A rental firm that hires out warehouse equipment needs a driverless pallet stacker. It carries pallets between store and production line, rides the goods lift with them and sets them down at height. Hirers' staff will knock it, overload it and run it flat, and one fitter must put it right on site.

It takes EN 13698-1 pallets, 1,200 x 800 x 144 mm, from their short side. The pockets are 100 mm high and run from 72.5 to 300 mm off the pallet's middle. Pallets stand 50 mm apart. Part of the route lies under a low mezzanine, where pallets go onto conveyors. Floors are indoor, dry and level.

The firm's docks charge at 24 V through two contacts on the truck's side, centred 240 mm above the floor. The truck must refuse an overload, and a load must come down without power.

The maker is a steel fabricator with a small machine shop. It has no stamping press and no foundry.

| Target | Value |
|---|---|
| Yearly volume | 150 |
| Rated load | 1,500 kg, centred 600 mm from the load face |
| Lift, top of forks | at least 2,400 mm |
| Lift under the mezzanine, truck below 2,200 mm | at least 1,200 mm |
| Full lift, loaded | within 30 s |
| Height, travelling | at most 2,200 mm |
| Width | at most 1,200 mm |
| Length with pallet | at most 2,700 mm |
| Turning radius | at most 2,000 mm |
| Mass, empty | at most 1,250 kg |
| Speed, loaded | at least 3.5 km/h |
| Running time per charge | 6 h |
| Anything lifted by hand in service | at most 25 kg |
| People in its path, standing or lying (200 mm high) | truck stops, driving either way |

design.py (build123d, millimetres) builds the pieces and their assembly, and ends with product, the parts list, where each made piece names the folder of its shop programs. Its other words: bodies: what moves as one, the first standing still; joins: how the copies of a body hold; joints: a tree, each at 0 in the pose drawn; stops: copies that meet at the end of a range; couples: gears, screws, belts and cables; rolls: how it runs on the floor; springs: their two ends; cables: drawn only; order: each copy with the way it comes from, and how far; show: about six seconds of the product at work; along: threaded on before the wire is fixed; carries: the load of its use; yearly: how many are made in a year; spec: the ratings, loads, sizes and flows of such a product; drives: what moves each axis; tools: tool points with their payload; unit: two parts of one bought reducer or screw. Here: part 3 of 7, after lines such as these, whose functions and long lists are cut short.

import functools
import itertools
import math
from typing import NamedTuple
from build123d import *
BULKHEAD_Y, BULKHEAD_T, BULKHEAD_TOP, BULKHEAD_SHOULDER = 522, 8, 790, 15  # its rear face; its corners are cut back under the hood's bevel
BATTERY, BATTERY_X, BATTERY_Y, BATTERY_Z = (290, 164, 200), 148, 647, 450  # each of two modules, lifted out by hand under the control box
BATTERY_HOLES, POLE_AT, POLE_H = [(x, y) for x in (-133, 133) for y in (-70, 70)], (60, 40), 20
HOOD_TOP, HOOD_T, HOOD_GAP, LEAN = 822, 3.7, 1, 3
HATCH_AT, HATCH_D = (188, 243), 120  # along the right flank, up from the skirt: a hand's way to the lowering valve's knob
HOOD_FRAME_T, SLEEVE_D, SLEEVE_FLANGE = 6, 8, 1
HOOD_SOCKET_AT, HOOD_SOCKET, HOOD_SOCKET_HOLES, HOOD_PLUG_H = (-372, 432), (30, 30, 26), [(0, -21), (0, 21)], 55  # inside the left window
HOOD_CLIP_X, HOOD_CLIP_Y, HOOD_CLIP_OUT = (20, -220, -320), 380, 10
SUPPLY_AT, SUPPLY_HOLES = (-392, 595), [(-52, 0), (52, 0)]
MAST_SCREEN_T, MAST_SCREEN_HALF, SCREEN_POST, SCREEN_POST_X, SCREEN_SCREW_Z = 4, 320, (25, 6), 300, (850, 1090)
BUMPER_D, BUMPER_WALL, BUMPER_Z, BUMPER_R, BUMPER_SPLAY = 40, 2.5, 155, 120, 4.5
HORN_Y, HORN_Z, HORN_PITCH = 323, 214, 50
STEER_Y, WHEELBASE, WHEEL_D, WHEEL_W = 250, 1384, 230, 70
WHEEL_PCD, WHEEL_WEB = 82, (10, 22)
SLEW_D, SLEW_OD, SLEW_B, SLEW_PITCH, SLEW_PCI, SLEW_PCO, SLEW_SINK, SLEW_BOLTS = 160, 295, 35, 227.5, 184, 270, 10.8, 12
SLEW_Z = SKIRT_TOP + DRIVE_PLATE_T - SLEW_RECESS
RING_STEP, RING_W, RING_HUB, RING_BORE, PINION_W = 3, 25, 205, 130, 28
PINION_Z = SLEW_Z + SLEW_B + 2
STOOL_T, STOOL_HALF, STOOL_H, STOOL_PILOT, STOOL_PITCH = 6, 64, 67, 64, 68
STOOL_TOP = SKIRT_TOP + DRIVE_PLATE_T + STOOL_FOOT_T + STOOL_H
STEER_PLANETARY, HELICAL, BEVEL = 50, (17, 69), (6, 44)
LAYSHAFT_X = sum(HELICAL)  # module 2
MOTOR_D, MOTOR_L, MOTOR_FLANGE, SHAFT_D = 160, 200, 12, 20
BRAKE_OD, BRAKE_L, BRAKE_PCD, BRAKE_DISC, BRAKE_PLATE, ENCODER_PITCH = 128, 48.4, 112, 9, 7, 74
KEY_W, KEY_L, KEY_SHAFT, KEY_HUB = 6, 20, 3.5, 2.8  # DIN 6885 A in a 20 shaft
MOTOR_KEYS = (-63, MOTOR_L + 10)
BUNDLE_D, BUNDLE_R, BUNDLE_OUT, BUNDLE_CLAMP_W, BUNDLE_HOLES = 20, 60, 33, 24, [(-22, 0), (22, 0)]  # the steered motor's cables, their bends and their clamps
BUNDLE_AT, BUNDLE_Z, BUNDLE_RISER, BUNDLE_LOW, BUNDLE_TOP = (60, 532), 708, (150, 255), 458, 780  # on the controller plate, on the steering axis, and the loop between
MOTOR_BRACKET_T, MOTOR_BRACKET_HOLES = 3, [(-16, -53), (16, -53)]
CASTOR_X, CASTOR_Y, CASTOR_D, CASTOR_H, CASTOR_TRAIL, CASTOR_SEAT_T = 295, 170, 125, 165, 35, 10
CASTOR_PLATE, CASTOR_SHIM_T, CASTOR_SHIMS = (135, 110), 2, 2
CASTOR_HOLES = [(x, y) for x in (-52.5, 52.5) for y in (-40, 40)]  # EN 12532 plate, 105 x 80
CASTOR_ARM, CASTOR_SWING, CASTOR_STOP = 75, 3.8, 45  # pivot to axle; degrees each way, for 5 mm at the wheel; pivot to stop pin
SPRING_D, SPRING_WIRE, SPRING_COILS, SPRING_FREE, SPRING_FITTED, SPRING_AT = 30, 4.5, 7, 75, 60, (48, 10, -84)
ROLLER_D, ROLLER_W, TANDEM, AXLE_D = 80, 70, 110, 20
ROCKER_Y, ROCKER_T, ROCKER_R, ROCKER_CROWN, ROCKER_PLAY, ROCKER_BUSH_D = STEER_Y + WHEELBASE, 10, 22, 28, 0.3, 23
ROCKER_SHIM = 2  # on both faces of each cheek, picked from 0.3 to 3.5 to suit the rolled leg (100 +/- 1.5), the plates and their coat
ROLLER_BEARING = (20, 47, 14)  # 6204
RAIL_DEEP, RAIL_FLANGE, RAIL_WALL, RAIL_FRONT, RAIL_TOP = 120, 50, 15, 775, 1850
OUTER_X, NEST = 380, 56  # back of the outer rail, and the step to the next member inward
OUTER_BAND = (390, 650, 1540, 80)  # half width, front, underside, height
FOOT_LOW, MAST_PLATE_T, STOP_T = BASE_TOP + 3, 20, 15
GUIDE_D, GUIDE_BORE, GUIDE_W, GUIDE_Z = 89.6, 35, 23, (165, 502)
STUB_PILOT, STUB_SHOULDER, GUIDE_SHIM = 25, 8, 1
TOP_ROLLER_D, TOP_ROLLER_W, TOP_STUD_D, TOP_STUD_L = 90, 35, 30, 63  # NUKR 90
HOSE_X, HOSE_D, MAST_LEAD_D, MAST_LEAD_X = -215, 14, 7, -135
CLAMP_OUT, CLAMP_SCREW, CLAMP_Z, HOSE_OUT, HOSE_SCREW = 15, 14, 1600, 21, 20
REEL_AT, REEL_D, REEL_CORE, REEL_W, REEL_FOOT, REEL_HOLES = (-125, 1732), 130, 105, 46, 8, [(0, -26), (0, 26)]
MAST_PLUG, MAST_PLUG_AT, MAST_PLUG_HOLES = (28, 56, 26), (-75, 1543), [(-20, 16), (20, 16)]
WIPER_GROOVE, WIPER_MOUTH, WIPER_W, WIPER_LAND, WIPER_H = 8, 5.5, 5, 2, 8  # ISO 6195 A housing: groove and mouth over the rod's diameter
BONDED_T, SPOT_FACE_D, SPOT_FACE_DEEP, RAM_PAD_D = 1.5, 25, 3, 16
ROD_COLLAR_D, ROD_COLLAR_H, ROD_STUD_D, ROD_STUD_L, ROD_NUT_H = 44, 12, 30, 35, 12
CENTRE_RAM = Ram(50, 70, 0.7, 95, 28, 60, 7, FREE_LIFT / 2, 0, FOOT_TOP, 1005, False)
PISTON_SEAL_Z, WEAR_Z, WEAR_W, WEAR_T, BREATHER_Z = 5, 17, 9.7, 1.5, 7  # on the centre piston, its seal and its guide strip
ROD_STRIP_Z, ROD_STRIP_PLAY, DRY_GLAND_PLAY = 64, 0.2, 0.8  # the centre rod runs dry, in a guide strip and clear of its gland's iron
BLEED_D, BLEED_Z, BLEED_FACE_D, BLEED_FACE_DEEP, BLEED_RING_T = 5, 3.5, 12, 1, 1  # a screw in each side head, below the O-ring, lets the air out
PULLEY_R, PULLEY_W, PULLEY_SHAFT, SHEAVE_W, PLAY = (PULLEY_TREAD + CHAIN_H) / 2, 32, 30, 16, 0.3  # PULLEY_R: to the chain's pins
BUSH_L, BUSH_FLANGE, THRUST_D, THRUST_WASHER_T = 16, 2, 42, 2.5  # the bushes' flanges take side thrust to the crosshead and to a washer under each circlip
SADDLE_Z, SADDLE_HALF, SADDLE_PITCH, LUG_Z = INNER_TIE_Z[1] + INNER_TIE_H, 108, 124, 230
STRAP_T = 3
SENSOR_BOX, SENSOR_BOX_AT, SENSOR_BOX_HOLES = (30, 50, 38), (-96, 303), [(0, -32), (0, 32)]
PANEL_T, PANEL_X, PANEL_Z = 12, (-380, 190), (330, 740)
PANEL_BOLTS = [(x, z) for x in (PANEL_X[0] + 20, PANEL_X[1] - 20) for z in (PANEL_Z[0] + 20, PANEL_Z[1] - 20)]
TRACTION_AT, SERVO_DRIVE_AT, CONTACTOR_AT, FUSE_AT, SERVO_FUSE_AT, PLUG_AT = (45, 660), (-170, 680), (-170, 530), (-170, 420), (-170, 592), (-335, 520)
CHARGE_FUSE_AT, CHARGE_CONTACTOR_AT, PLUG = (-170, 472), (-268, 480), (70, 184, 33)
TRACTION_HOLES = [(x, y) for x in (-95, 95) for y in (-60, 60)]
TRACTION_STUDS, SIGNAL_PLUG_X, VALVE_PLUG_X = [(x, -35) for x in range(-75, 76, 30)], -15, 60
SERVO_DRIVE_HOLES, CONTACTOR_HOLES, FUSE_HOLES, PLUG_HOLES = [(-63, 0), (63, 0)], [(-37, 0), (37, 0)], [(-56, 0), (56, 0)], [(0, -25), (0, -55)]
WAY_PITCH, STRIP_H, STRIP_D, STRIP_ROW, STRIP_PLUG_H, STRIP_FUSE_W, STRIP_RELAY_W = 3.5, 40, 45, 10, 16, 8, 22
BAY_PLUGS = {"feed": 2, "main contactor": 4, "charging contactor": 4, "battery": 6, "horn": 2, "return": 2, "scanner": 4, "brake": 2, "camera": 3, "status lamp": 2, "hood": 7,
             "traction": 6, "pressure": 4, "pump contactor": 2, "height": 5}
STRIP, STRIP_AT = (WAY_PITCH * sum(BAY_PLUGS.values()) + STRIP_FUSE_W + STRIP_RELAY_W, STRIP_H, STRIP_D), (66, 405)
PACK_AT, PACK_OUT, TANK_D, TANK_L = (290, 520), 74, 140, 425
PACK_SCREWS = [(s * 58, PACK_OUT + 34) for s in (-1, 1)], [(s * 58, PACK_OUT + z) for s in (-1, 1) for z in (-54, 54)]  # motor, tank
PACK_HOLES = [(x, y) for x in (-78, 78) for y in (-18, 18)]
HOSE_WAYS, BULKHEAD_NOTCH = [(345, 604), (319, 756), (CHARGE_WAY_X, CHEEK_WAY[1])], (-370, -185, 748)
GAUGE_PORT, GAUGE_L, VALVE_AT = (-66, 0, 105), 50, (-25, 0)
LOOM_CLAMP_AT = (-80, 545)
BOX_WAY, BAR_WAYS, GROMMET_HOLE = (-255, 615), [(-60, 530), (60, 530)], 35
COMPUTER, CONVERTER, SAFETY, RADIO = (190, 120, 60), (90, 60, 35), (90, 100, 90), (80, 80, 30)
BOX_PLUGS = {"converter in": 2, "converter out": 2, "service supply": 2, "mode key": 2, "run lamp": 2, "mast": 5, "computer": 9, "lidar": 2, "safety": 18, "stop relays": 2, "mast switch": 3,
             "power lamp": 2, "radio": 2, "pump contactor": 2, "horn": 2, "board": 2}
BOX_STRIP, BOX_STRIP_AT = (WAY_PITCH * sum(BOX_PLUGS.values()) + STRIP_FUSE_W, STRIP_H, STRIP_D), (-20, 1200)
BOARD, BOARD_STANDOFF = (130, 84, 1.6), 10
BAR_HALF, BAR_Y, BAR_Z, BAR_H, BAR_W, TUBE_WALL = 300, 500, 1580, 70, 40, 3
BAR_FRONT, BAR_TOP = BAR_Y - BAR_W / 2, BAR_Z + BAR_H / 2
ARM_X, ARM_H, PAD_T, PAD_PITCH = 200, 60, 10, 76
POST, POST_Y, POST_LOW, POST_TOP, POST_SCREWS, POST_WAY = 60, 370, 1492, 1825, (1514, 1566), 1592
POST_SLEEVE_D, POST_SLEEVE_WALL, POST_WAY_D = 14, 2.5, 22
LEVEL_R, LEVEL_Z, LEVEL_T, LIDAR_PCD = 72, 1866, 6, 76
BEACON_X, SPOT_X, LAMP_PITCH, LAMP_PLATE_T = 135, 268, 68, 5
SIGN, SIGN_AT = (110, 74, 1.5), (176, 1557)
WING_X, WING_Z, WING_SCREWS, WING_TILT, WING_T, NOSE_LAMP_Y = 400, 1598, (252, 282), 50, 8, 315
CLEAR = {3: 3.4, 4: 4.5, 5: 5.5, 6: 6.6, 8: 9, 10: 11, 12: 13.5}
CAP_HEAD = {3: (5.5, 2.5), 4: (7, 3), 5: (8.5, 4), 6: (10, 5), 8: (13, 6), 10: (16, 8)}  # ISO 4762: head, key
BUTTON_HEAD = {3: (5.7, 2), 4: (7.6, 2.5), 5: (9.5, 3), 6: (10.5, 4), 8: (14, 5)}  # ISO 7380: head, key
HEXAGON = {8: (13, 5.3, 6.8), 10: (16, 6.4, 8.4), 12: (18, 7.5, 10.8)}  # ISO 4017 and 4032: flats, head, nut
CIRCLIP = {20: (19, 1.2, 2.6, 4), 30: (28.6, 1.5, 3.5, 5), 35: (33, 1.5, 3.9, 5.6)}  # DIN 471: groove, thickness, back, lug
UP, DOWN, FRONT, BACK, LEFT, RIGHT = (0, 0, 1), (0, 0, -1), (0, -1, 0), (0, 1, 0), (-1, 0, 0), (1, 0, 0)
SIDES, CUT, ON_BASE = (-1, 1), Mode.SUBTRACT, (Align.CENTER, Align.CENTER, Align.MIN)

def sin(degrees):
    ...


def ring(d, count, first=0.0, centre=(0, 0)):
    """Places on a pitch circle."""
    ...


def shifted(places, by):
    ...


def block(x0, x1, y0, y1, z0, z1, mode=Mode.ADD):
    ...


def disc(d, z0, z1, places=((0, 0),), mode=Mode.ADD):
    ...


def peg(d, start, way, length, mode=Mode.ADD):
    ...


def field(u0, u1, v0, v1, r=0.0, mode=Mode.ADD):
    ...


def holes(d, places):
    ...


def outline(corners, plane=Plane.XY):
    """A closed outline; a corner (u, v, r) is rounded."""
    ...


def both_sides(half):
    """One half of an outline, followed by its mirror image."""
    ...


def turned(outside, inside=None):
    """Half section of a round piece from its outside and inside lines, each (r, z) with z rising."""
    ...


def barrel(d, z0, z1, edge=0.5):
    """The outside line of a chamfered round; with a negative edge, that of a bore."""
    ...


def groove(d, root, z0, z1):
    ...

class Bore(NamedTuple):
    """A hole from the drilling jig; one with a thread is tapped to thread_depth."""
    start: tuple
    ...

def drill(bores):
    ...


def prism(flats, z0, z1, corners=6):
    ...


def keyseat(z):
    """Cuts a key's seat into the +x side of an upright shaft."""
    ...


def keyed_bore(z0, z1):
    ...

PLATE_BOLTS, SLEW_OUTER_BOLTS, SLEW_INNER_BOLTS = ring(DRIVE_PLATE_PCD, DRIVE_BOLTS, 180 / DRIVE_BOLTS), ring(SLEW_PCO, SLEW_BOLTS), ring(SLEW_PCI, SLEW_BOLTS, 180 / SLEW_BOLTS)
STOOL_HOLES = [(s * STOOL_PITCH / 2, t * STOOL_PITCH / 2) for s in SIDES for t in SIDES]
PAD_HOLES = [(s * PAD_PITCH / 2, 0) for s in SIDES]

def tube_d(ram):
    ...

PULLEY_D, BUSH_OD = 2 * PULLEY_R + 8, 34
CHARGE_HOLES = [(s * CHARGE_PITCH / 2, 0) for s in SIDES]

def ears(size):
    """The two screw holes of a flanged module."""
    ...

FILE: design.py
PANEL_SCREWS = [p for places, centre in ((SERVO_DRIVE_HOLES, SERVO_DRIVE_AT), (CONTACTOR_HOLES, CONTACTOR_AT), (FUSE_HOLES, FUSE_AT), (FUSE_HOLES, SERVO_FUSE_AT),
                                         (FUSE_HOLES, CHARGE_FUSE_AT), ([hole[::-1] for hole in CONTACTOR_HOLES], CHARGE_CONTACTOR_AT)) for p in shifted(places, centre)]


def make_controller_plate():  # spreads the controllers' heat into the bulkhead
    with BuildPart() as plate:
        with BuildSketch():
            field(*PANEL_X, *PANEL_Z, 8)
            holes(CLEAR[8], PANEL_BOLTS)
            holes(6, shifted(TRACTION_HOLES, TRACTION_AT) + shifted([(-HOSE_SCREW, 0)], LOOM_CLAMP_AT))
            holes(5, PANEL_SCREWS + shifted(PLUG_HOLES, PLUG_AT) + shifted(BUNDLE_HOLES, BUNDLE_AT))
            holes(4, shifted(ears(STRIP), STRIP_AT))
        extrude(amount=PANEL_T)
    return plate.part


# ======== Lamp bar and lidar post
def box_tube(w, h):
    with BuildSketch() as section:
        RectangleRounded(w, h, 2 * TUBE_WALL)
        RectangleRounded(w - 2 * TUBE_WALL, h - 2 * TUBE_WALL, TUBE_WALL, mode=CUT)
    return section.sketch


def through_wall(start, way, d):
    return Bore(start, way, d, TUBE_WALL + 1)


# The bar lies along its own z, with x toward the mast and y up.
BAR_BORES = [*[through_wall((0, -BAR_H / 2, x), BACK, 22) for x, _ in BAR_WAYS], *[through_wall((0, BAR_H / 2, x), FRONT, 14) for x in (BEACON_X, SPOT_X)],
             through_wall((-BAR_W / 2, POST_WAY - BAR_Z, 0), RIGHT, POST_WAY_D), *[through_wall((-BAR_W / 2, WING_Z - BAR_Z, s * x), RIGHT, CLEAR[6]) for s in SIDES for x in WING_SCREWS],
             *[through_wall((BAR_W / 2, 0, s * (BAR_HALF - 40)), LEFT, 14) for s in SIDES]]
POST_BORES = [*[through_wall((0, s * POST / 2, z - POST_LOW), (0, -s, 0), POST_SLEEVE_D + 0.2) for z in POST_SCREWS for s in SIDES], through_wall((0, POST / 2, POST_WAY - POST_LOW), FRONT, POST_WAY_D)]
ARM_L, STRUT_L = OUTER_BAND[1] - PAD_T - BAR_Y - BAR_W / 2, BAR_FRONT - POST_Y - POST / 2 - PAD_T
LEVEL_STUDS, LIDAR_SCREWS = ring(2 * LEVEL_R, 3, -90), ring(LIDAR_PCD, 3, 90)
LAMP_SCREWS = [(x, s * LAMP_PITCH / 2) for x in (BEACON_X, SPOT_X) for s in SIDES]


def make_lamp_bar():
    with BuildPart() as bar:
        extrude(box_tube(BAR_W, BAR_H), BAR_HALF, both=True)
        drill(BAR_BORES)
    return bar.part


def make_bar_arm():
    with BuildPart() as arm:
        extrude(box_tube(BAR_W, ARM_H), ARM_L)
    return arm.part


def make_arm_pad():
    with BuildPart() as pad:
        with BuildSketch():
            RectangleRounded(PAD_PITCH + 34, 76, 8)
            holes(10, PAD_HOLES)
            holes(14, [(0, 0)])  # vents the tube
        extrude(amount=PAD_T)
    return pad.part


def make_post_strut():
    with BuildPart() as strut:
        extrude(box_tube(BAR_W, ARM_H), STRUT_L)
    return strut.part


def make_post_pad():
    with BuildPart() as pad:
        with BuildSketch():
            field(-POST / 2, POST / 2, POST_LOW + 6, BAR_TOP + 4, 5)
            holes(8, [(0, z) for z in POST_SCREWS])
            holes(POST_WAY_D, [(0, POST_WAY)])
        extrude(amount=PAD_T)
    return pad.part


def make_lamp_plate():
    with BuildPart() as plate:
        with BuildSketch():
            field(BEACON_X - 48, SPOT_X + 30, -46, 46, 12)
            holes(CLEAR[5], LAMP_SCREWS)
            holes(14, [(BEACON_X, 0), (SPOT_X, 0)])
        extrude(amount=LAMP_PLATE_T)
    return plate.part


def make_sign_plate():
    """Taped to the lamp bar; it bears the truck's number."""
    with BuildPart() as plate:
        with BuildSketch():
            RectangleRounded(*SIGN[:2], 3)
        extrude(amount=SIGN[2])
    return plate.part


def make_lamp_arm():
    with BuildPart() as arm:
        with BuildSketch():
            field(WING_SCREWS[0] - 14, WING_X + 16, -14, 14, 10)
            holes(CLEAR[6], [(x, 0) for x in WING_SCREWS])
            holes(CLEAR[8], [(WING_X, 0)])
        extrude(amount=WING_T)
    return arm.part


def make_nut_plate():  # inside the lamp bar
    with BuildPart() as plate:
        with BuildSketch():
            field(WING_SCREWS[0] - 9, WING_SCREWS[1] + 9, -9, 9, 3)
            holes(6, [(x, 0) for x in WING_SCREWS])
        extrude(amount=WING_T)
    return plate.part


def make_post_sleeve():  # takes a screw's preload across the post
    with BuildPart() as tube:
        disc(POST_SLEEVE_D, 0, POST)
        disc(POST_SLEEVE_D - 2 * POST_SLEEVE_WALL, 0, POST, mode=CUT)
    return tube.part


def make_lidar_post():
    with BuildPart() as post:
        extrude(box_tube(POST, POST), POST_TOP - POST_LOW)
        drill(POST_BORES)
    return post.part


def make_post_foot():
    with BuildPart() as foot:
        with BuildSketch():
            field(-POST / 2 - 4, POST / 2 + 4, NOSE_LAMP_Y - POST_Y - 18, POST / 2, 6)
            holes(CLEAR[8], [(0, NOSE_LAMP_Y - POST_Y)])
            holes(16, [(0, 0)])
        extrude(amount=LAMP_PLATE_T)
    return foot.part


def trefoil():
    return outline([(x, y, 16) for x, y in ring(2 * LEVEL_R + 60, 3, -90)])


def make_post_cap():
    with BuildPart() as cap:
        with BuildSketch():
            add(trefoil())
            holes(CLEAR[8], LEVEL_STUDS)
            holes(24, [(0, 0)])
        extrude(amount=PAD_T)
    return cap.part


def make_levelling_plate():
    with BuildPart() as plate:
        with BuildSketch():
            add(trefoil())
            RectangleRounded(104, 104, 12)
            holes(CLEAR[8], LEVEL_STUDS)
            holes(CLEAR[5], LIDAR_SCREWS)
            holes(24, [(0, 0)])
        extrude(amount=LEVEL_T)
    return plate.part


# ======== Bought: fasteners, seals and bearings
def shank(d, length):
    tip = min(0.6, 0.12 * d)
    return turned([(d / 2 - tip, -length), (d / 2, tip - length), (d / 2, 0)])


def make_cap_screw(d, length):
    head, key = CAP_HEAD[d]
    with BuildPart() as screw:
        revolve(shank(d, length), Axis.Z)
        revolve(turned([(head / 2, 0), (head / 2, 0.9 * d), (0.45 * head, d)]), Axis.Z)
        add(prism(key, 0.45 * d, d), mode=CUT)
    return screw.part


def make_button_screw(d, length):
    head, key = BUTTON_HEAD[d]
    with BuildPart() as screw:
        revolve(shank(d, length), Axis.Z)
        revolve(turned([(head / 2, 0), (head / 2, 0.08 * d), (0.45 * head, 0.22 * d), (0.36 * head, 0.42 * d), (0.23 * head, 0.55 * d)]), Axis.Z)
        add(prism(key, 0.2 * d, d), mode=CUT)
    return screw.part


def make_hex_bolt(d, length):
    with BuildPart() as bolt:
        revolve(shank(d, length), Axis.Z)
        add(prism(HEXAGON[d][0], 0, HEXAGON[d][1]))
    return bolt.part


def make_set_screw(d, length):
    with BuildPart() as screw:
        revolve(shank(d, length), Axis.Z)
        add(prism(d / 2, -0.4 * d, 0), mode=CUT)
    return screw.part


def hex_nut(d, flats, high):
    with BuildPart() as nut:
        add(prism(flats, 0, high))
        disc(d, 0, high, mode=CUT)
    return nut.part


def make_nut(d):
    return hex_nut(d, HEXAGON[d][0], HEXAGON[d][2])


def make_rod_nut():
    return hex_nut(ROD_STUD_D, 46, ROD_NUT_H)


def make_top_roller_nut():
    return hex_nut(TOP_STUD_D, 46, 12)


def make_panel_nut():
    return hex_nut(22, 26, 5)


def make_sensor_nut():
    return hex_nut(18, 24, 4)


def make_aerial_nut():
    return hex_nut(10, 14, 3)


def make_clinch_nut():
    with BuildPart() as nut:
        revolve(turned([(3.2, -0.9), (3.2, 0), (4.35, 0), (4.35, 2)], [(2.5, -0.9), (2.5, 2)]), Axis.Z)
    return nut.part


def make_standoff():
    with BuildPart() as standoff:
        add(prism(5.5, 0, BOARD_STANDOFF))
        disc(3, -4.5, 0)
        disc(3, BOARD_STANDOFF - 6, BOARD_STANDOFF, mode=CUT)
    return standoff.part


def sleeve(bore, d, z0, z1):
    with BuildPart() as part:
        disc(d, z0, z1)
        disc(bore, z0, z1, mode=CUT)
    return part.part


def make_pinion_washer():
    return sleeve(6.4, 25, 0, 2)


def make_stool_washer():
    return sleeve(10.5, 20, 0, 2)


def make_cap_washer():
    return sleeve(5.3, 10, 0, 1)


def make_bleed_ring():
    return sleeve(BLEED_D + 0.2, 8.9, 0, BLEED_RING_T)


def make_guide_shim():
    return sleeve(GUIDE_BORE + 0.1, 45, 0, GUIDE_SHIM)


def make_rocker_shim():
    return sleeve(AXLE_D + 0.1, 28, 0, ROCKER_SHIM)


def make_pulley_washer():
    return sleeve(PULLEY_SHAFT + 0.1, THRUST_D, 0, THRUST_WASHER_T)


def make_guide_strip():
    return sleeve(CENTRE_RAM.bore - 2 * WEAR_T, CENTRE_RAM.bore - 0.06, 0.1, WEAR_W - 0.1)


def make_rod_guide_strip():
    bore = CENTRE_RAM.rod + ROD_STRIP_PLAY
    return sleeve(bore, bore + 2 * WEAR_T, 0.1, WEAR_W - 0.1)


def make_post_bush():
    return sleeve(POST_WAY_D - 4, POST_WAY_D + 0.2, POST_Y + POST / 2 - 6, BAR_FRONT + 6)


BONDED_SEAL = {14: (14.7, 17.33, 22), 20: (20.7, 23.33, 28)}  # inside of the lip, inside and outside of the steel ring


def make_bonded_ring(d):
    return sleeve(*BONDED_SEAL[d][1:], 0, BONDED_T)


def make_bonded_lip(d):
    r, w, t, proud = BONDED_SEAL[d][0] / 2, BONDED_SEAL[d][1] / 2 - 0.01, BONDED_T, 0.22
    half = [(r, 0.3 * t), (r + 0.25 * (w - r), -proud), (r + 0.5 * (w - r), -proud), (w, 0)]
    with BuildPart() as lip:
        revolve(outline([*half, *[(u, t - v) for u, v in reversed(half)]], Plane.XZ), Axis.Z)
    return lip.part


def make_pulley_bush():
    with BuildPart() as bush:
        disc(BUSH_OD + 0.08, BUSH_FLANGE - BUSH_L, 0)  # sold oversize for an H7 seat
        disc(THRUST_D, 0, BUSH_FLANGE)
        disc(PULLEY_SHAFT, -BUSH_L, BUSH_FLANGE, mode=CUT)
    return bush.part


def make_rocker_bush():
    return sleeve(AXLE_D + 0.01, ROCKER_BUSH_D + 0.06, 0, ROCKER_T)  # sold oversize for an H7 seat


def make_circlip(d):
    root, t, back, lug = CIRCLIP[d]
    with BuildPart() as clip:
        with BuildSketch():
            with Locations((0, 0.2 * back)):
                Circle(root / 2 + 0.8 * back)
            field(-6, 6, 0, -root / 2 - lug, 1.5)
            Circle(root / 2, mode=CUT)
            field(-1.8, 1.8, 0, -root, mode=CUT)
            holes(2, [(s * 3.9, -root / 2 - lug + 2.2) for s in SIDES])
        extrude(amount=t)
    return clip.part


def make_key():
    with BuildPart() as key:
        with BuildSketch():
            SlotOverall(KEY_L, KEY_W)
        extrude(amount=KEY_W)
        chamfer(key.faces().sort_by(Axis.Z)[0].edges() + key.faces().sort_by(Axis.Z)[-1].edges(), 0.3)
    return key.part


def make_o_ring(ram):
    with BuildPart() as seal:
        Torus((ram.bore - 1) / 2 + 1.5, 1.5)
    return seal.part


def make_u_cup(inner, outer, h):
    r, w = inner / 2, (outer - inner) / 2
    lips = [(0.5, 0.55), (0.3, 1), (0.1, 1), (-0.07, 0.82), (0.05, 0.4), (0.05, 0), (0.95, 0), (0.95, 0.4), (1.07, 0.82), (0.9, 1), (0.7, 1)]
    with BuildPart() as seal:
        revolve(outline([(r + u * w, v * h) for u, v in lips], Plane.XZ), Axis.Z)
    return seal.part

def make_wiper(ram):
    """Its foot lies in the groove, and its lip stands out of the gland's mouth."""
    r, back, foot = ram.rod / 2, (ram.rod + WIPER_GROOVE) / 2, WIPER_W - 0.1
    with BuildPart() as wiper:
        revolve(turned([(back, 0), (back, foot), (r + WIPER_MOUTH / 2, foot), (r + WIPER_MOUTH / 2, foot + 1), (r + 0.6, WIPER_H)], [(r + 0.8, 0), (r + 0.8, foot), (r - 0.3, WIPER_H - 0.5), (r - 0.3, WIPER_H)]), Axis.Z)
    return wiper.part


def make_grommet(panel, hole=GROMMET_HOLE, bore=None):
    r, way, lip = hole / 2, (bore or 0.8 * hole) / 2, 0.08 * hole
    with BuildPart() as grommet:
        revolve(turned([(r, -2), (r + lip, -1), (r + lip, 0), (r, 0), (r, panel), (r + lip, panel), (r + lip, panel + 1), (r, panel + 2)], [(way, -2), (way, panel + 2)]), Axis.Z)
    return grommet.part


def make_edge_grommet():
    half, length = BULKHEAD_T / 2, BULKHEAD_NOTCH[1] - BULKHEAD_NOTCH[0] - 26
    with BuildPart() as strip:
        extrude(outline(both_sides([(half + 2, 3, 2), (half + 2, -7), (half - 0.2, -7), (half - 0.2, 0)]), Plane.YZ), length / 2, both=True)
    return strip.part


def limiter(t):
    """Takes the screw's preload off the plastic."""
    with BuildPart() as bush:
        revolve(turned([(SLEEVE_D / 2, -t), (SLEEVE_D / 2, 0), (7, 0), (7, SLEEVE_FLANGE)], [(3.2, -t), (3.2, SLEEVE_FLANGE)]), Axis.Z)
    return bush.part


def make_hood_sleeve():
    return limiter(HOOD_T)


def make_screen_sleeve():
    return limiter(MAST_SCREEN_T)


def make_hood_hatch():
    """A soft lid, pulled out by its rim to reach the lowering valve's knob."""
    r, t = HATCH_D / 2, HOOD_T
    with BuildPart() as lid:
        revolve(turned([(r, -2), (r + 2, -1), (r + 2, 0), (r, 0), (r, t), (r + 5, t), (r + 5, t + 2), (r + 3, t + 3)], [(r - 4, -2), (r - 4, t), (0, t), (0, t + 3)]), Axis.Z)
    return lid.part


def make_bumper_plug():
    r = BUMPER_D / 2
    with BuildPart() as plug:
        revolve(turned([(r - BUMPER_WALL - 1, -16), (r - BUMPER_WALL + 0.3, -13), (r - BUMPER_WALL + 0.3, 0), (r, 0), (r, 2), (r - 3, 5), (r - 10, 7)]), Axis.Z)
        disc(BUMPER_D - 10, -16, 0, mode=CUT)
    return plug.part


def make_pedestal_buffer():
    with BuildPart() as buffer:
        revolve(shank(5, 10), Axis.Z)
        revolve(turned([(12.5, 0), (12.5, 20, 5)]), Axis.Z)
    return buffer.part


def make_bar_plug():
    with BuildPart() as plug:
        with BuildSketch():
            RectangleRounded(BAR_W, BAR_H, 2 * TUBE_WALL)
        extrude(amount=4)
        with BuildSketch():
            RectangleRounded(BAR_W - 2 * TUBE_WALL + 0.6, BAR_H - 2 * TUBE_WALL + 0.6, TUBE_WALL)
            RectangleRounded(BAR_W - 10, BAR_H - 10, 1, mode=CUT)
        extrude(amount=-8)
    return plug.part


def make_roller_bearing_inner():
    return sleeve(ROLLER_BEARING[0], 28.6, 0, ROLLER_BEARING[2])


def make_roller_bearing_outer():
    return sleeve(28.7, ROLLER_BEARING[1], 0, ROLLER_BEARING[2])


def make_guide_race():
    with BuildPart() as race:
        revolve(turned([(26, 0), (26, 7), (32, 7), (32, 18), (26, 18), (26, GUIDE_W)], barrel(GUIDE_BORE, 0, GUIDE_W, -0.5)), Axis.Z)
    return race.part


def make_guide_roller():
    """Its rim, picked from graded sizes, runs between the rail's flanges; shims set its outer face against the web."""
    face = NEST - RAIL_WALL - STUB_SHOULDER - GUIDE_SHIM - 0.25
    with BuildPart() as roller:
        revolve(turned(barrel(GUIDE_D, 2, face, 3), [(26.05, 2), (26.05, 6.95), (32.05, 6.95), (32.05, 18.05), (26.05, 18.05), (26.05, GUIDE_W), (32, GUIDE_W), (34, face)]), Axis.Z)
    return roller.part


def make_top_roller_stud():
    r, w = TOP_STUD_D / 2 - 0.01, TOP_ROLLER_W + 1.6
    with BuildPart() as stud:
        revolve(turned([(r - 1, -TOP_STUD_L), (r, 1 - TOP_STUD_L), (r, 0), (23.5, 0), *groove(47, 37, 5, w - 5), (23.5, w)]), Axis.Z)
        add(prism(14, w - 7, w), mode=CUT)
    return stud.part


def make_top_roller():
    z0, z1 = 0.8, 0.8 + TOP_ROLLER_W
    with BuildPart() as roller:
        revolve(turned(barrel(TOP_ROLLER_D, z0, z1, 1), [(23.55, z0), *groove(47.1, 37.05, z0 + 4.25, z1 - 4.25), (23.55, z1)]), Axis.Z)
    return roller.part


def make_slew_outer_ring():
    p, c = SLEW_PITCH / 2 + 0.05, SLEW_B / 2
    with BuildPart() as race:
        revolve(turned(barrel(SLEW_OD, 0, SLEW_B, 1.5), [(p, 0), (p, c - 10), (p + 10, c), (p, c + 10), (p, SLEW_B)]), Axis.Z)
        disc(CLEAR[10], 0, SLEW_B, SLEW_OUTER_BOLTS, CUT)
        disc(17.5, SLEW_B - SLEW_SINK, SLEW_B, SLEW_OUTER_BOLTS, CUT)
    return race.part


def make_slew_inner_ring():
    p, c = SLEW_PITCH / 2, SLEW_B / 2
    with BuildPart() as race:
        revolve(turned([(p, 0), (p, c - 10), (p + 10, c), (p, c + 10), (p, SLEW_B)], barrel(SLEW_D, 0, SLEW_B, -1.5)), Axis.Z)
        disc(CLEAR[10], 0, SLEW_B, SLEW_INNER_BOLTS, CUT)
    return race.part


# ======== Bought: wheels
def make_roller_hub():
    seat, deep, half = (ROLLER_BEARING[1] - 0.012) / 2, ROLLER_BEARING[2], ROLLER_W / 2
    with BuildPart() as hub:
        revolve(turned([(30, -half), (30, half)], [(seat, -half), (seat, deep - half), (20, deep - half), (20, half - deep), (seat, half - deep), (seat, half)]), Axis.Z)
    return hub.part


def tyre(d, bore, width):
    with BuildPart() as tread:
        revolve(turned(barrel(d, -width / 2, width / 2, 3), [(bore / 2, -width / 2), (bore / 2, width / 2)]), Axis.Z)
    return tread.part


def make_roller_tyre():
    return tyre(ROLLER_D, 60, ROLLER_W)


def make_drive_tyre():
    return tyre(WHEEL_D, 186, WHEEL_W)


def make_castor_tyre():
    return tyre(CASTOR_D, 100, 50)


WHEEL_STUDS = ring(WHEEL_PCD, 5)


def make_drive_rim():
    half, (w0, w1) = WHEEL_W / 2, WHEEL_WEB
    with BuildPart() as rim:
        revolve(turned([(93, -half), (93, half)], [(85, -half), (80, w0), (25.05, w0), (25.05, w1), (80, w1), (85, half)]), Axis.Z)
        disc(13, w0, w1, WHEEL_STUDS, CUT)
    return rim.part


def make_castor_plate():
    with BuildPart() as plate:
        with BuildSketch():
            RectangleRounded(*CASTOR_PLATE, 12)
            holes(CLEAR[10], CASTOR_HOLES)
        extrude(amount=-6)
        disc(84, -12, -6)
        disc(30, -24, -12)
        disc(48, -29, -24)
    return plate.part


CASTOR_PIVOT, CASTOR_PIN_D, CASTOR_STOP_D = (CASTOR_TRAIL - CASTOR_ARM, CASTOR_D / 2 - CASTOR_H), 16, 12
SPRING_SEATS = [(s * SPRING_AT[0], SPRING_AT[1]) for s in SIDES]
SPRING_PILOT = SPRING_D - 2 * SPRING_WIRE - 2


def make_castor_fork():
    (y, z), (x, seat, low) = CASTOR_PIVOT, SPRING_AT
    top = low + SPRING_FITTED
    with BuildPart() as fork:
        disc(84, -23.9, -12.1)
        block(-38, 38, y - 16, 0, -23.9, -15)
        for s in SIDES:
            extrude(outline([(y - 16, -20), (y + 20, -20), (y + 16, z - 16, 14), (y - 16, z - 16, 14)], Plane.YZ.offset(s * 35.1)), 2.9, both=True)
            block(s * 30, s * (x + 17), seat - 17, seat + 17, top, -15)
        disc(SPRING_PILOT, top - 6, top, SPRING_SEATS)
        disc(30.1, -24, -12, mode=CUT)
        peg(CASTOR_PIN_D, (-41, y, z), RIGHT, 82)
        peg(CASTOR_STOP_D, (-41, y, z + CASTOR_STOP), RIGHT, 82)
    return fork.part


def make_castor_arm():
    (y, z), (x, seat, low) = CASTOR_PIVOT, SPRING_AT
    with BuildPart() as arm:
        for s in SIDES:
            extrude(outline([(y - 16, z - 18, 14), (CASTOR_TRAIL + 18, z - 18, 14), (CASTOR_TRAIL + 18, low, 14), (y + 16, low, 10), (y + 16, z + CASTOR_STOP + 16, 14), (y - 16, z + CASTOR_STOP + 16, 14)],
                            Plane.YZ.offset(s * 29)), 3, both=True)
            block(s * 30, s * (x + 17), seat - 17, seat + 17, low - 8, low)
        disc(SPRING_PILOT, low, low + 6, SPRING_SEATS)
        peg(20, (-36, CASTOR_TRAIL, z), RIGHT, 72)
        peg(CASTOR_PIN_D + 0.08, (-36, y, z), RIGHT, 72, CUT)
        peg(CASTOR_STOP_D + 4 * CASTOR_STOP * sin(CASTOR_SWING / 2), (-36, y, z + CASTOR_STOP), RIGHT, 72, CUT)
    return arm.part


def make_castor_spring():
    return sleeve(SPRING_D - 2 * SPRING_WIRE, SPRING_D, 0, SPRING_FITTED)


def make_castor_wheel():
    with BuildPart() as wheel:
        revolve(turned([(50, -25), (50, 25)], [(44, -25), (42, -6), (26, -6), (24, -25.8), (10.04, -25.8), (10.04, 25.8), (24, 25.8), (26, 6), (42, 6), (44, 25)]), Axis.Z)
    return wheel.part


# ======== Bought: traction drive
AXLE_Z, HELICAL_Z, CROWN_R, TAPER_X = WHEEL_D / 2, (244, 264), (50, 72), (53, 120)
CROWN_SLOPE = BEVEL[0] / BEVEL[1]


def make_gear_case():
    with BuildPart() as case:
        disc(RING_HUB, 236, SLEW_Z)
        disc(SLEW_D - 0.04, SLEW_Z, SLEW_Z + 6)
        disc(160, 236, 272, [(LAYSHAFT_X, 0)])
        disc(72, 175, 236, [(LAYSHAFT_X, 0)])
        block(52, 120, -62, 62, 170, 236)
        peg(172, (68, 0, AXLE_Z), RIGHT, 56)
        peg(92, (45, 0, AXLE_Z), RIGHT, 102)
        for y, z in ring(152, 6, 0, (0, AXLE_Z)):  # cover screws
            peg(13, (124, y, z), RIGHT, 8)
        peg(22, (120, 45, 212), RIGHT, 8)  # fill plug
        peg(22, (124, 0, 50), RIGHT, 8)  # drain plug
        disc(144, HELICAL_Z[0] - 3, HELICAL_Z[1] + 3, [(LAYSHAFT_X, 0)], CUT)
        disc(44, HELICAL_Z[0] - 3, HELICAL_Z[1] + 3, mode=CUT)
        disc(35.1, HELICAL_Z[1], SLEW_Z + 6, mode=CUT)
        disc(25.1, 180, HELICAL_Z[0], [(LAYSHAFT_X, 0)], CUT)
        peg(152, (73, 0, AXLE_Z), RIGHT, 45, CUT)
        peg(68, (45, 0, AXLE_Z), RIGHT, 94, CUT)
        peg(44, (139, 0, AXLE_Z), RIGHT, 3, CUT)
        disc(10, SLEW_Z - 20, SLEW_Z, SLEW_INNER_BOLTS, CUT)
    return case.part


def make_input_pinion():
    with BuildPart() as pinion:
        disc(2 * HELICAL[0] - 0.2, HELICAL_Z[0] - 1, HELICAL_Z[1] + 1)
        disc(35, HELICAL_Z[1] + 1, SLEW_Z + 16)
        disc(42, HELICAL_Z[1] + 1, HELICAL_Z[1] + 2.9)
        disc(26, HELICAL_Z[0] - 2.9, HELICAL_Z[0] - 1)
        keyed_bore(SLEW_Z - 16, SLEW_Z + 16)
    return pinion.part


def make_layshaft():
    r0, r1 = CROWN_R
    with BuildPart() as shaft:
        revolve(turned([(r0 * CROWN_SLOPE - 0.3, AXLE_Z + r0), (r1 * CROWN_SLOPE - 0.3, AXLE_Z + r1), (r1 * CROWN_SLOPE - 0.3, AXLE_Z + r1 + 2), (12.5, AXLE_Z + r1 + 2), (12.5, HELICAL_Z[0] - 2.9),
                        (18, HELICAL_Z[0] - 2.9), (18, HELICAL_Z[0]), (HELICAL[1] - 0.1, HELICAL_Z[0]), (HELICAL[1] - 0.1, HELICAL_Z[1]), (18, HELICAL_Z[1]), (18, HELICAL_Z[1] + 2.9)]), Axis.Z)
    return shaft.part


def make_wheel_shaft():
    (w0, w1), (r0, r1) = WHEEL_WEB, CROWN_R
    with BuildPart() as shaft:
        revolve(turned([(24, w0 - 2), (25, w0 - 1), (25, w1), (55, w1), (55, w1 + 14), (20, w1 + 14), (20, 100), (r0, 100), (r0, LAYSHAFT_X + r0 * CROWN_SLOPE),
                        (r1, LAYSHAFT_X + r1 * CROWN_SLOPE), (r1, 112), (25, 114), (25, TAPER_X[1]), (20, TAPER_X[1]), (20, 140)]), Axis.Z)
        disc(12, w0 - 14, w1, WHEEL_STUDS)
    return shaft.part


def make_taper_cup():
    with BuildPart() as cup:
        revolve(turned([(34, 0), (34, 19)], [(31.05, 0), (27.05, 19)]), Axis.Z)
    return cup.part


def make_taper_cone():
    with BuildPart() as cone:
        revolve(turned([(31, 0), (27, 19)], [(20, 0), (20, 19)]), Axis.Z)
    return cone.part


def make_lip_seal():
    with BuildPart() as seal:
        revolve(outline([(20, 4), (22, 0), (34, 0), (34, 7), (31, 7), (31, 2), (24, 2), (22, 6), (20, 6)], Plane.XZ), Axis.Z)
    return seal.part


BRAKE_SCREWS, ENCODER_SCREWS = ring(BRAKE_PCD, 3, 90), ring(ENCODER_PITCH, 2)


def make_drive_motor():
    with BuildPart() as motor:
        revolve(turned([(RING_BORE / 2 - 1, -20), (RING_BORE / 2 - 0.02, -19), (RING_BORE / 2 - 0.02, 0), (107, 0), (107, MOTOR_FLANGE), (MOTOR_D / 2, MOTOR_FLANGE),
                        *[p for z in range(40, 170, 16) for p in groove(MOTOR_D, MOTOR_D - 10, z, z + 8)], (MOTOR_D / 2, MOTOR_L - 4), (MOTOR_D / 2 - 4, MOTOR_L)],
                       [(SHAFT_D / 2 + 0.04, -20), (SHAFT_D / 2 + 0.04, 25), (45.5, 25), (45.5, 175), (SHAFT_D / 2 + 0.04, 175), (SHAFT_D / 2 + 0.04, MOTOR_L)]), Axis.Z)
        block(-15, 15, 70, 110, 115, 180)  # terminal box
        disc(CLEAR[10], 0, MOTOR_FLANGE, SLEW_INNER_BOLTS, CUT)
        disc(6, MOTOR_L - 16, MOTOR_L, BRAKE_SCREWS, CUT)
    return motor.part


def make_drive_rotor():
    r = SHAFT_D / 2
    with BuildPart() as rotor:
        revolve(turned([(r - 1, -77), (r, -76), (r, 25.1), (16, 25.1), (16, 40), (45, 40), (45, 160), (16, 160), (16, 174.9), (r, 174.9), (r, MOTOR_L + 24), (6, MOTOR_L + 24), (6, MOTOR_L + 87), (5, MOTOR_L + 88)]), Axis.Z)
        for z in MOTOR_KEYS:
            keyseat(z)
    return rotor.part


def make_brake_body():
    low = BRAKE_DISC + BRAKE_PLATE + 0.2
    with BuildPart() as body:
        revolve(turned(barrel(BRAKE_OD, low, BRAKE_L, 1), [(17.5, low), (17.5, BRAKE_L)]), Axis.Z)
        disc(10, 0, low, BRAKE_SCREWS)
        disc(6.4, 0, BRAKE_L, BRAKE_SCREWS, CUT)
        disc(4, BRAKE_L - 10, BRAKE_L, ENCODER_SCREWS, CUT)
        disc(5, BRAKE_L - 10, BRAKE_L, MOTOR_BRACKET_HOLES, CUT)
    return body.part


def make_brake_plate():
    with BuildPart() as plate:
        with BuildSketch(Plane.XY.offset(BRAKE_DISC)):
            Circle(BRAKE_OD / 2 - 0.5)
            holes(35, [(0, 0)])
            holes(10.4, BRAKE_SCREWS)
        extrude(amount=BRAKE_PLATE)
    return plate.part


def make_brake_disc():
    with BuildPart() as rotor:
        disc(BRAKE_PCD - 12, 0, BRAKE_DISC)
        disc(34, 0, 21)
        keyed_bore(0, 21)
    return rotor.part


def make_encoder_body():
    with BuildPart() as body:
        with BuildSketch():
            SlotOverall(ENCODER_PITCH + 14, 40)
            holes(CLEAR[4], ENCODER_SCREWS)
        extrude(amount=2)
        disc(58, 0, 30)
        disc(24.2, 0, 30, mode=CUT)
    return body.part


HUB_SCREW = (12, 0, 35)


def make_encoder_hub():
    with BuildPart() as hub:
        add(sleeve(12, 24, 3, 39))
        peg(3, HUB_SCREW, LEFT, 8, CUT)
    return hub.part


# ======== Bought: steering drive
def make_planetary_case():
    with BuildPart() as case:
        with BuildSketch():
            RectangleRounded(86, 86, 8)
            holes(CLEAR[6], STOOL_HOLES)
        extrude(amount=10)
        disc(STOOL_PILOT - 0.2, -4, 0)
        disc(80, 10, 105)
        disc(28.08, -4, 20, mode=CUT)
        disc(64, 20, 80, mode=CUT)
        disc(14.08, 80, 105, mode=CUT)
    return case.part


PINION_KEY_Z = PINION_Z + PINION_W / 2 - STOOL_TOP


def make_planetary_output():
    end, seat = PINION_Z - STOOL_TOP + 0.5, PINION_Z + PINION_W - STOOL_TOP
    with BuildPart() as carrier:
        revolve(turned([(SHAFT_D / 2 - 0.5, end), (SHAFT_D / 2, end + 0.5), (SHAFT_D / 2, seat), (14, seat), (14, 20.1), (31, 20.1), (31, 45)]), Axis.Z)
        disc(22, 45, 79.9, ring(37, 3))  # planets
        disc(6, end, end + 17, mode=CUT)
        keyseat(PINION_KEY_Z)
    return carrier.part


def make_servo_stator():
    with BuildPart() as stator:
        revolve(turned([(40, 105), (40, 118), (38, 118), (38, 200), (40, 200), (40, 215)], [(7.04, 105), (7.04, 120), (22.5, 120), (22.5, 200), (7.04, 200), (7.04, 215)]), Axis.Z)
        block(-12, 12, 35, 56, 175, 198)
    return stator.part


def make_servo_rotor():
    with BuildPart() as rotor:
        revolve(turned([(7, 46), (7, 120.1), (22, 120.1), (22, 199.9), (7, 199.9), (7, 214)]), Axis.Z)
    return rotor.part


def make_servo_encoder():
    with BuildPart() as encoder:
        revolve(turned([(34, 215), (34, 238), (30, 242)]), Axis.Z)
        block(-8, 8, 30, 46, 220, 236)
    return encoder.part


# ======== Bought: hydraulics and chains
def make_pack_manifold():
    with BuildPart() as manifold:
        block(-90, 90, -30, 30, 0, 8)
        block(-66, 66, -30, 30, 8, PACK_OUT + 66)
        disc(36, PACK_OUT + 66, PACK_OUT + 115, [VALVE_AT])  # lowering valve's coil
        disc(10, PACK_OUT + 115, PACK_OUT + 123, [VALVE_AT])
        disc(24, PACK_OUT + 123, PACK_OUT + 135, [VALVE_AT])  # its knob lowers the forks without power
        add(Pos(30, 0) * prism(22, PACK_OUT + 66, PACK_OUT + 92))  # relief valve
        for s in SIDES:
            peg(18, (s * 55, 30, 20), BACK, 8)  # pressure ports
        disc(CLEAR[8], 0, 8, PACK_HOLES, CUT)
        peg(14, GAUGE_PORT, RIGHT, 14, CUT)  # on the rams' side of the check valve
        for s, places in zip((1, -1), PACK_SCREWS):
            for x, z in places:
                peg(6, (x, s * 30, z), (0, -s, 0), 15, CUT)
    return manifold.part


def make_pump_motor():
    with BuildPart() as motor:
        peg(114, (0, 30, PACK_OUT), BACK, 165)
        peg(120, (0, 195, PACK_OUT), BACK, 20)
        peg(48, (0, 110, PACK_OUT + 78), BACK, 70)  # its contactor
        block(-66, 66, 30, 36, PACK_OUT + 20, PACK_OUT + 46)
        for x, z in PACK_SCREWS[0]:
            peg(CLEAR[6], (x, 30, z), BACK, 6, CUT)
    return motor.part


def make_oil_tank():
    with BuildPart() as tank:
        peg(TANK_D, (0, -30, PACK_OUT), FRONT, TANK_L)
        fillet(tank.edges().sort_by(Axis.Y)[0], 20)
        disc(34, PACK_OUT + 50, PACK_OUT + 92, [(0, -62)])  # filler
        block(-66, 66, -36, -30, PACK_OUT - 66, PACK_OUT + 66)
        for x, z in PACK_SCREWS[1]:
            peg(CLEAR[6], (x, -30, z), FRONT, 6, CUT)
    return tank.part


VALVE_L, FITTING_L, UNION_OUT, UNION_H = 44, 12, 30, 28


def make_burst_valve():
    with BuildPart() as valve:
        disc(14, -16, 0)
        disc(22, 0, 3)
        add(prism(19, 3, 22))
        disc(15, 22, VALVE_L)
        disc(7, -16, VALVE_L, mode=CUT)
    return valve.part


def make_breather():
    with BuildPart() as plug:
        disc(10, -7, 0)
        add(prism(13, 0, 5))
        disc(11, 5, 8)
        disc(5, -7, 8, mode=CUT)
    return plug.part


def port_fitting(high):
    with BuildPart() as fitting:
        disc(14, -FITTING_L, 0)
        disc(22, 0, 3)
        add(prism(19, 3, high))
    return fitting.part


def make_rod_plug():
    return port_fitting(10)


def make_rod_union():
    """Its burst valve shuts the left ram if the hose to the centre ram fails."""
    with BuildPart() as union:
        add(port_fitting(18))
        disc(19, 18, UNION_H + 10)
        peg(15, (0, 0, UNION_H), RIGHT, UNION_OUT)
        disc(7, -FITTING_L, UNION_H + 4, mode=CUT)
        peg(7, (0, 0, UNION_H), RIGHT, UNION_OUT, CUT)
    return union.part


def make_pressure_sensor():
    with BuildPart() as sensor:
        add(port_fitting(12))
        disc(19, 12, GAUGE_L - 12)
        disc(12, GAUGE_L - 12, GAUGE_L)
    return sensor.part


def make_barrel_strap():
    r, half = tube_d(CENTRE_RAM) / 2, SADDLE_PITCH / 2 + 12
    with BuildPart() as strap:
        with BuildSketch():
            Circle(r + STRAP_T)
            field(-half, half, 0, STRAP_T)
            Circle(r, mode=CUT)
            field(-half, half, -half, 0, mode=CUT)
        extrude(amount=MAST_PLATE_T)
        for s in SIDES:
            peg(CLEAR[8], (s * SADDLE_PITCH / 2, 0, MAST_PLATE_T / 2), BACK, STRAP_T, CUT)
    return strap.part


def line_clamp(d, out, screw):
    half = d / 2 + 4
    with BuildPart() as clamp:
        block(-screw - 8, half, -9, 9, 0, 6)
        block(-half, half, -9, 9, 6, out + half)
        peg(d, (0, -9, out), BACK, 18, CUT)
        disc(CLEAR[6], 0, 6, [(-screw, 0)], CUT)
    return clamp.part


def make_cable_clamp():
    return line_clamp(7, CLAMP_OUT, CLAMP_SCREW)


def make_hose_clamp():
    return line_clamp(HOSE_D, HOSE_OUT, HOSE_SCREW)


def make_bundle_clamp():
    half, w = BUNDLE_D / 2 + 5, BUNDLE_CLAMP_W / 2
    with BuildPart() as clamp:
        block(BUNDLE_HOLES[0][0] - 8, BUNDLE_HOLES[1][0] + 8, -w, w, 0, 6)
        block(-half, half, -w, w, 6, BUNDLE_OUT + half)
        peg(BUNDLE_D, (0, -w, BUNDLE_OUT), BACK, 2 * w, CUT)
        disc(CLEAR[5], 0, 6, BUNDLE_HOLES, CUT)
    return clamp.part


def make_hood_clip():
    with BuildPart() as clip:
        block(-10, 10, -10, 10, 0, 2)
        block(-5, 5, -8.5, 8.5, 2, HOOD_CLIP_OUT + 5)
        block(-5, 5, -6.5, 6.5, HOOD_CLIP_OUT - 3.2, HOOD_CLIP_OUT + 3.2, CUT)
    return clip.part


REEL_HUB, REEL_END = 40, REEL_FOOT + REEL_W + 0.4


def make_reel_spindle():
    """It holds the spring's inner end and the slip rings."""
    with BuildPart() as spindle:
        revolve(turned([(35, 0), *groove(70, REEL_HUB, REEL_FOOT, REEL_END), (35, REEL_END + 3), (32, REEL_END + 6)]), Axis.Z)
        disc(6, 0, REEL_FOOT, REEL_HOLES, CUT)
    return spindle.part


def make_reel_drum():
    z0, z1 = REEL_FOOT + 0.2, REEL_END - 0.2
    with BuildPart() as drum:
        revolve(turned([(REEL_D / 2, z0), *groove(REEL_D, REEL_CORE, z0 + 2, z1 - 2), (REEL_D / 2, z1)], [(REEL_HUB / 2 + 0.05, z) for z in (z0, z1)]), Axis.Z)
    return drum.part


def make_mast_plug():
    w, h, d = MAST_PLUG
    with BuildPart() as plug:
        Box(w, h, d, align=ON_BASE)
        fillet(plug.edges().filter_by(Axis.Y), 3)
        x, y = MAST_PLUG_HOLES[1]
        block(-x - 5, x + 5, y - 7, y + 7, 0, 4)
        disc(CLEAR[4], 0, 4, MAST_PLUG_HOLES, CUT)
    return plug.part


ANCHOR_TOP = 85


def make_sensor_box():
    with BuildPart() as case:
        Box(*SENSOR_BOX, align=ON_BASE)
        fillet(case.edges().filter_by(Axis.Z), 3)
        with BuildSketch():
            RectangleRounded(16, SENSOR_BOX[1] + 26, 5)
            holes(CLEAR[4], SENSOR_BOX_HOLES)
        extrude(amount=4)
    return case.part


def make_chain_anchor():
    with BuildPart() as anchor:
        disc(12, -18, 50)
        block(-12, 12, -9, 9, 50, ANCHOR_TOP)
        for x in (-5.5, 5.5):
            block(x - 2.2, x + 2.2, -9, 9, 64, ANCHOR_TOP, CUT)
        peg(5, (-13, 0, 75), RIGHT, 26)
    return anchor.part


# ======== Bought: power electrics
def make_battery():
    w, d, h = BATTERY
    with BuildPart() as pack:
        Box(w, d, h, align=ON_BASE)
        with BuildSketch(Plane.XY.offset(4)):  # a foot in each corner
            with Locations(*[(s * w / 2, t * d / 2) for s in SIDES for t in SIDES]):
                RectangleRounded(48, 48, 8)
        extrude(amount=h, mode=CUT)
        disc(CLEAR[8], 0, 4, BATTERY_HOLES, CUT)
        for s in SIDES:  # handles, each over a well for the fingers
            block(s * 85, s * 131, -45, 45, h - 20, h, CUT)
            block(s * 102, s * 114, -55, 55, h, h + 22)
            block(s * 102, s * 114, -45, 45, h, h + 14, CUT)
        disc(24, h, h + POLE_H, [(s * POLE_AT[0], POLE_AT[1]) for s in SIDES])
    return pack.part


def make_traction_controller():
    """A combined unit: the traction inverter, the pump's chopper and the lowering valve's driver."""
    with BuildPart() as controller:
        block(-105, 105, -70, 70, 0, 12)
        block(-86, 86, -62, 62, 12, 55)
        disc(16, 55, 70, TRACTION_STUDS)
        for x, half in ((SIGNAL_PLUG_X, 28), (VALVE_PLUG_X, 8)):
            block(x - half, x + half, 24, 48, 55, 72)
        disc(CLEAR[6], 0, 12, TRACTION_HOLES, CUT)
    return controller.part


def make_steering_controller():
    with BuildPart() as controller:
        block(-70, 70, -50, 50, 0, 5)
        block(-55, 55, -46, 46, 5, 45)
        block(-45, 45, -38, -22, 45, 56)
        block(-25, 25, 20, 36, 45, 56)
        disc(CLEAR[5], 0, 5, SERVO_DRIVE_HOLES, CUT)
    return controller.part


def make_contactor():
    with BuildPart() as contactor:
        block(-45, 45, -24, 24, 0, 5)
        disc(50, 5, 45)
        block(-29, 29, -22, 22, 45, 68)
        disc(12, 68, 82, [(-16, 0), (16, 0)])
        disc(CLEAR[5], 0, 5, CONTACTOR_HOLES, CUT)
    return contactor.part


def make_fuse():
    with BuildPart() as holder:
        block(-64, 64, -18, 18, 0, 5)
        block(-46, 46, -16, 16, 5, 22)
        block(-18, 18, -11, 11, 22, 33)
        disc(14, 22, 38, [(-30, 0), (30, 0)])
        disc(CLEAR[5], 0, 5, FUSE_HOLES, CUT)
    return holder.part


def make_battery_plug():
    w, h, d = PLUG
    with BuildPart() as plug:
        Box(w, h, d, align=ON_BASE)
        block(-w / 2, w / 2, -1, 1, d - 4, d, CUT)
        disc(CLEAR[5], 0, d, PLUG_HOLES, CUT)
    return plug.part


def make_hood_socket():
    w, h, d = HOOD_SOCKET
    with BuildPart() as socket:
        Box(w, h, d, align=ON_BASE)
        block(-w / 2, w / 2, -h / 2 - 12, h / 2 + 12, 0, 3.5)
        disc(CLEAR[4], 0, 3.5, HOOD_SOCKET_HOLES, CUT)
        disc(22, d, d + 10)
        block(7, 11, -1.5, 1.5, d, d + 10, CUT)  # keyway
    return socket.part


def make_hood_plug():
    with BuildPart() as plug:
        revolve(turned([*barrel(29, 0, 16, 1), (11, 16), (11, HOOD_PLUG_H - 12), (9, HOOD_PLUG_H)]), Axis.Z)
        disc(22, 0, 10, mode=CUT)
    return plug.part


def make_horn():
    with BuildPart() as horn:
        block(-12, 12, -36, 36, -10, 0)
        disc(30, -22, -10)
        revolve(turned([(20, -50), (44, -42), (44, -32), (25, -22)]), Axis.Z)
        disc(6, -10, 0, [(0, s * HORN_PITCH / 2) for s in SIDES], CUT)
    return horn.part


def make_charging_plate():
    with BuildPart() as plate:
        block(-75, 75, -50, 50, 0, 8)
        disc(CLEAR[5], 0, 8, CHARGE_HOLES, CUT)
    return plate.part


def make_charging_contact():
    with BuildPart() as contact:
        block(-55, 55, -18, 18, 0, 3)
        chamfer(contact.edges().group_by(Axis.Z)[-1], 2)
    return contact.part


# ======== Bought: control box
def flanged_module(size, fins=0):
    w, h, d = size
    with BuildPart() as module:
        block(-w / 2 - 12, w / 2 + 12, -h / 2, h / 2, 0, 3.5)
        block(-w / 2, w / 2, -h / 2, h / 2, 3.5, d)
        for k in range(fins):
            x = w * ((k + 1) / (fins + 1) - 0.5)
            block(x - 3, x + 3, -h / 2, h / 2, d - 10, d, CUT)
        block(-w / 2 + 6, w / 2 - 6, 4 - h / 2, 20 - h / 2, d - 10, d + 8)  # its row of plugs
        disc(CLEAR[4], 0, 3.5, ears(size), CUT)
    return module.part


def make_computer():
    return flanged_module(COMPUTER, 14)


def make_converter():
    return flanged_module(CONVERTER, 6)


def make_safety_controller():
    return flanged_module(SAFETY, 1)


def make_radio():
    return flanged_module(RADIO)


def plug_places(size, plugs):
    """The middle of each plug along its strip."""
    ends = itertools.accumulate(plugs.values())
    return {name: WAY_PITCH * (end - poles / 2) - size[0] / 2 for (name, poles), end in zip(plugs.items(), ends)}


def terminal_strip(size, plugs, modules):
    """modules: the widths of the fuse and the relay at its end."""
    (w, h, d), ways = size, sum(plugs.values())
    deck, end = d - STRIP_PLUG_H, WAY_PITCH * ways - w / 2
    with BuildPart() as strip:
        block(-w / 2 - 12, w / 2 + 12, -17.5, 17.5, 0, 3.5)  # EN 60715 rail
        block(-w / 2, w / 2, -h / 2, h / 2, 3.5, deck)
        with BuildSketch(Plane.XY.offset(deck)):
            field(-w / 2, end - 0.5, 1, h / 2)
            for name, x in plug_places(size, plugs).items():
                with Locations((x, -STRIP_ROW)):
                    Rectangle(WAY_PITCH * plugs[name] - 1, 14)
            for x0, x1 in itertools.pairwise(itertools.accumulate([end, *modules])):
                field(x0 + 0.5, x1 - 0.5, -14, 14)
        extrude(amount=STRIP_PLUG_H)
        with BuildSketch(Plane.XY.offset(deck)):
            with Locations(*[(WAY_PITCH * k - w / 2, -h / 2) for k in range(1, ways + 1)]):
                Rectangle(0.5, 4)
        extrude(amount=-8, mode=CUT)
        disc(CLEAR[4], 0, 3.5, ears(size), CUT)
    return strip.part


def make_bay_terminals():
    return terminal_strip(STRIP, BAY_PLUGS, (STRIP_FUSE_W, STRIP_RELAY_W))


def make_box_terminals():
    return terminal_strip(BOX_STRIP, BOX_PLUGS, (STRIP_FUSE_W,))


def make_service_supply():
    with BuildPart() as supply:
        for x0, x1, deep, z0, z1 in [(-70, 70, 40, 0, 32), (-32, 8, 34, 32, 128), (11, 49, 32, 32, 80)]:  # the block and its two adapters
            with BuildSketch(Plane.XY.offset(z0)):
                field(x0, x1, -deep / 2, deep / 2, 6)
            extrude(amount=z1 - z0)
        disc(4, 0, 9, SUPPLY_HOLES, CUT)
    return supply.part


TAG_SIZE, TAG_DROP, TAG_EYE, KEY_EYE, CORD_D = (90, 66), 165, 26, (-5, 30), 2


def make_key_tag():
    with BuildPart() as tag:
        with BuildSketch():
            Ellipse(TAG_SIZE[0] / 2, TAG_SIZE[1] / 2)
            holes(6, [(0, TAG_EYE)])
        extrude(amount=1.5, both=True)
    return tag.part
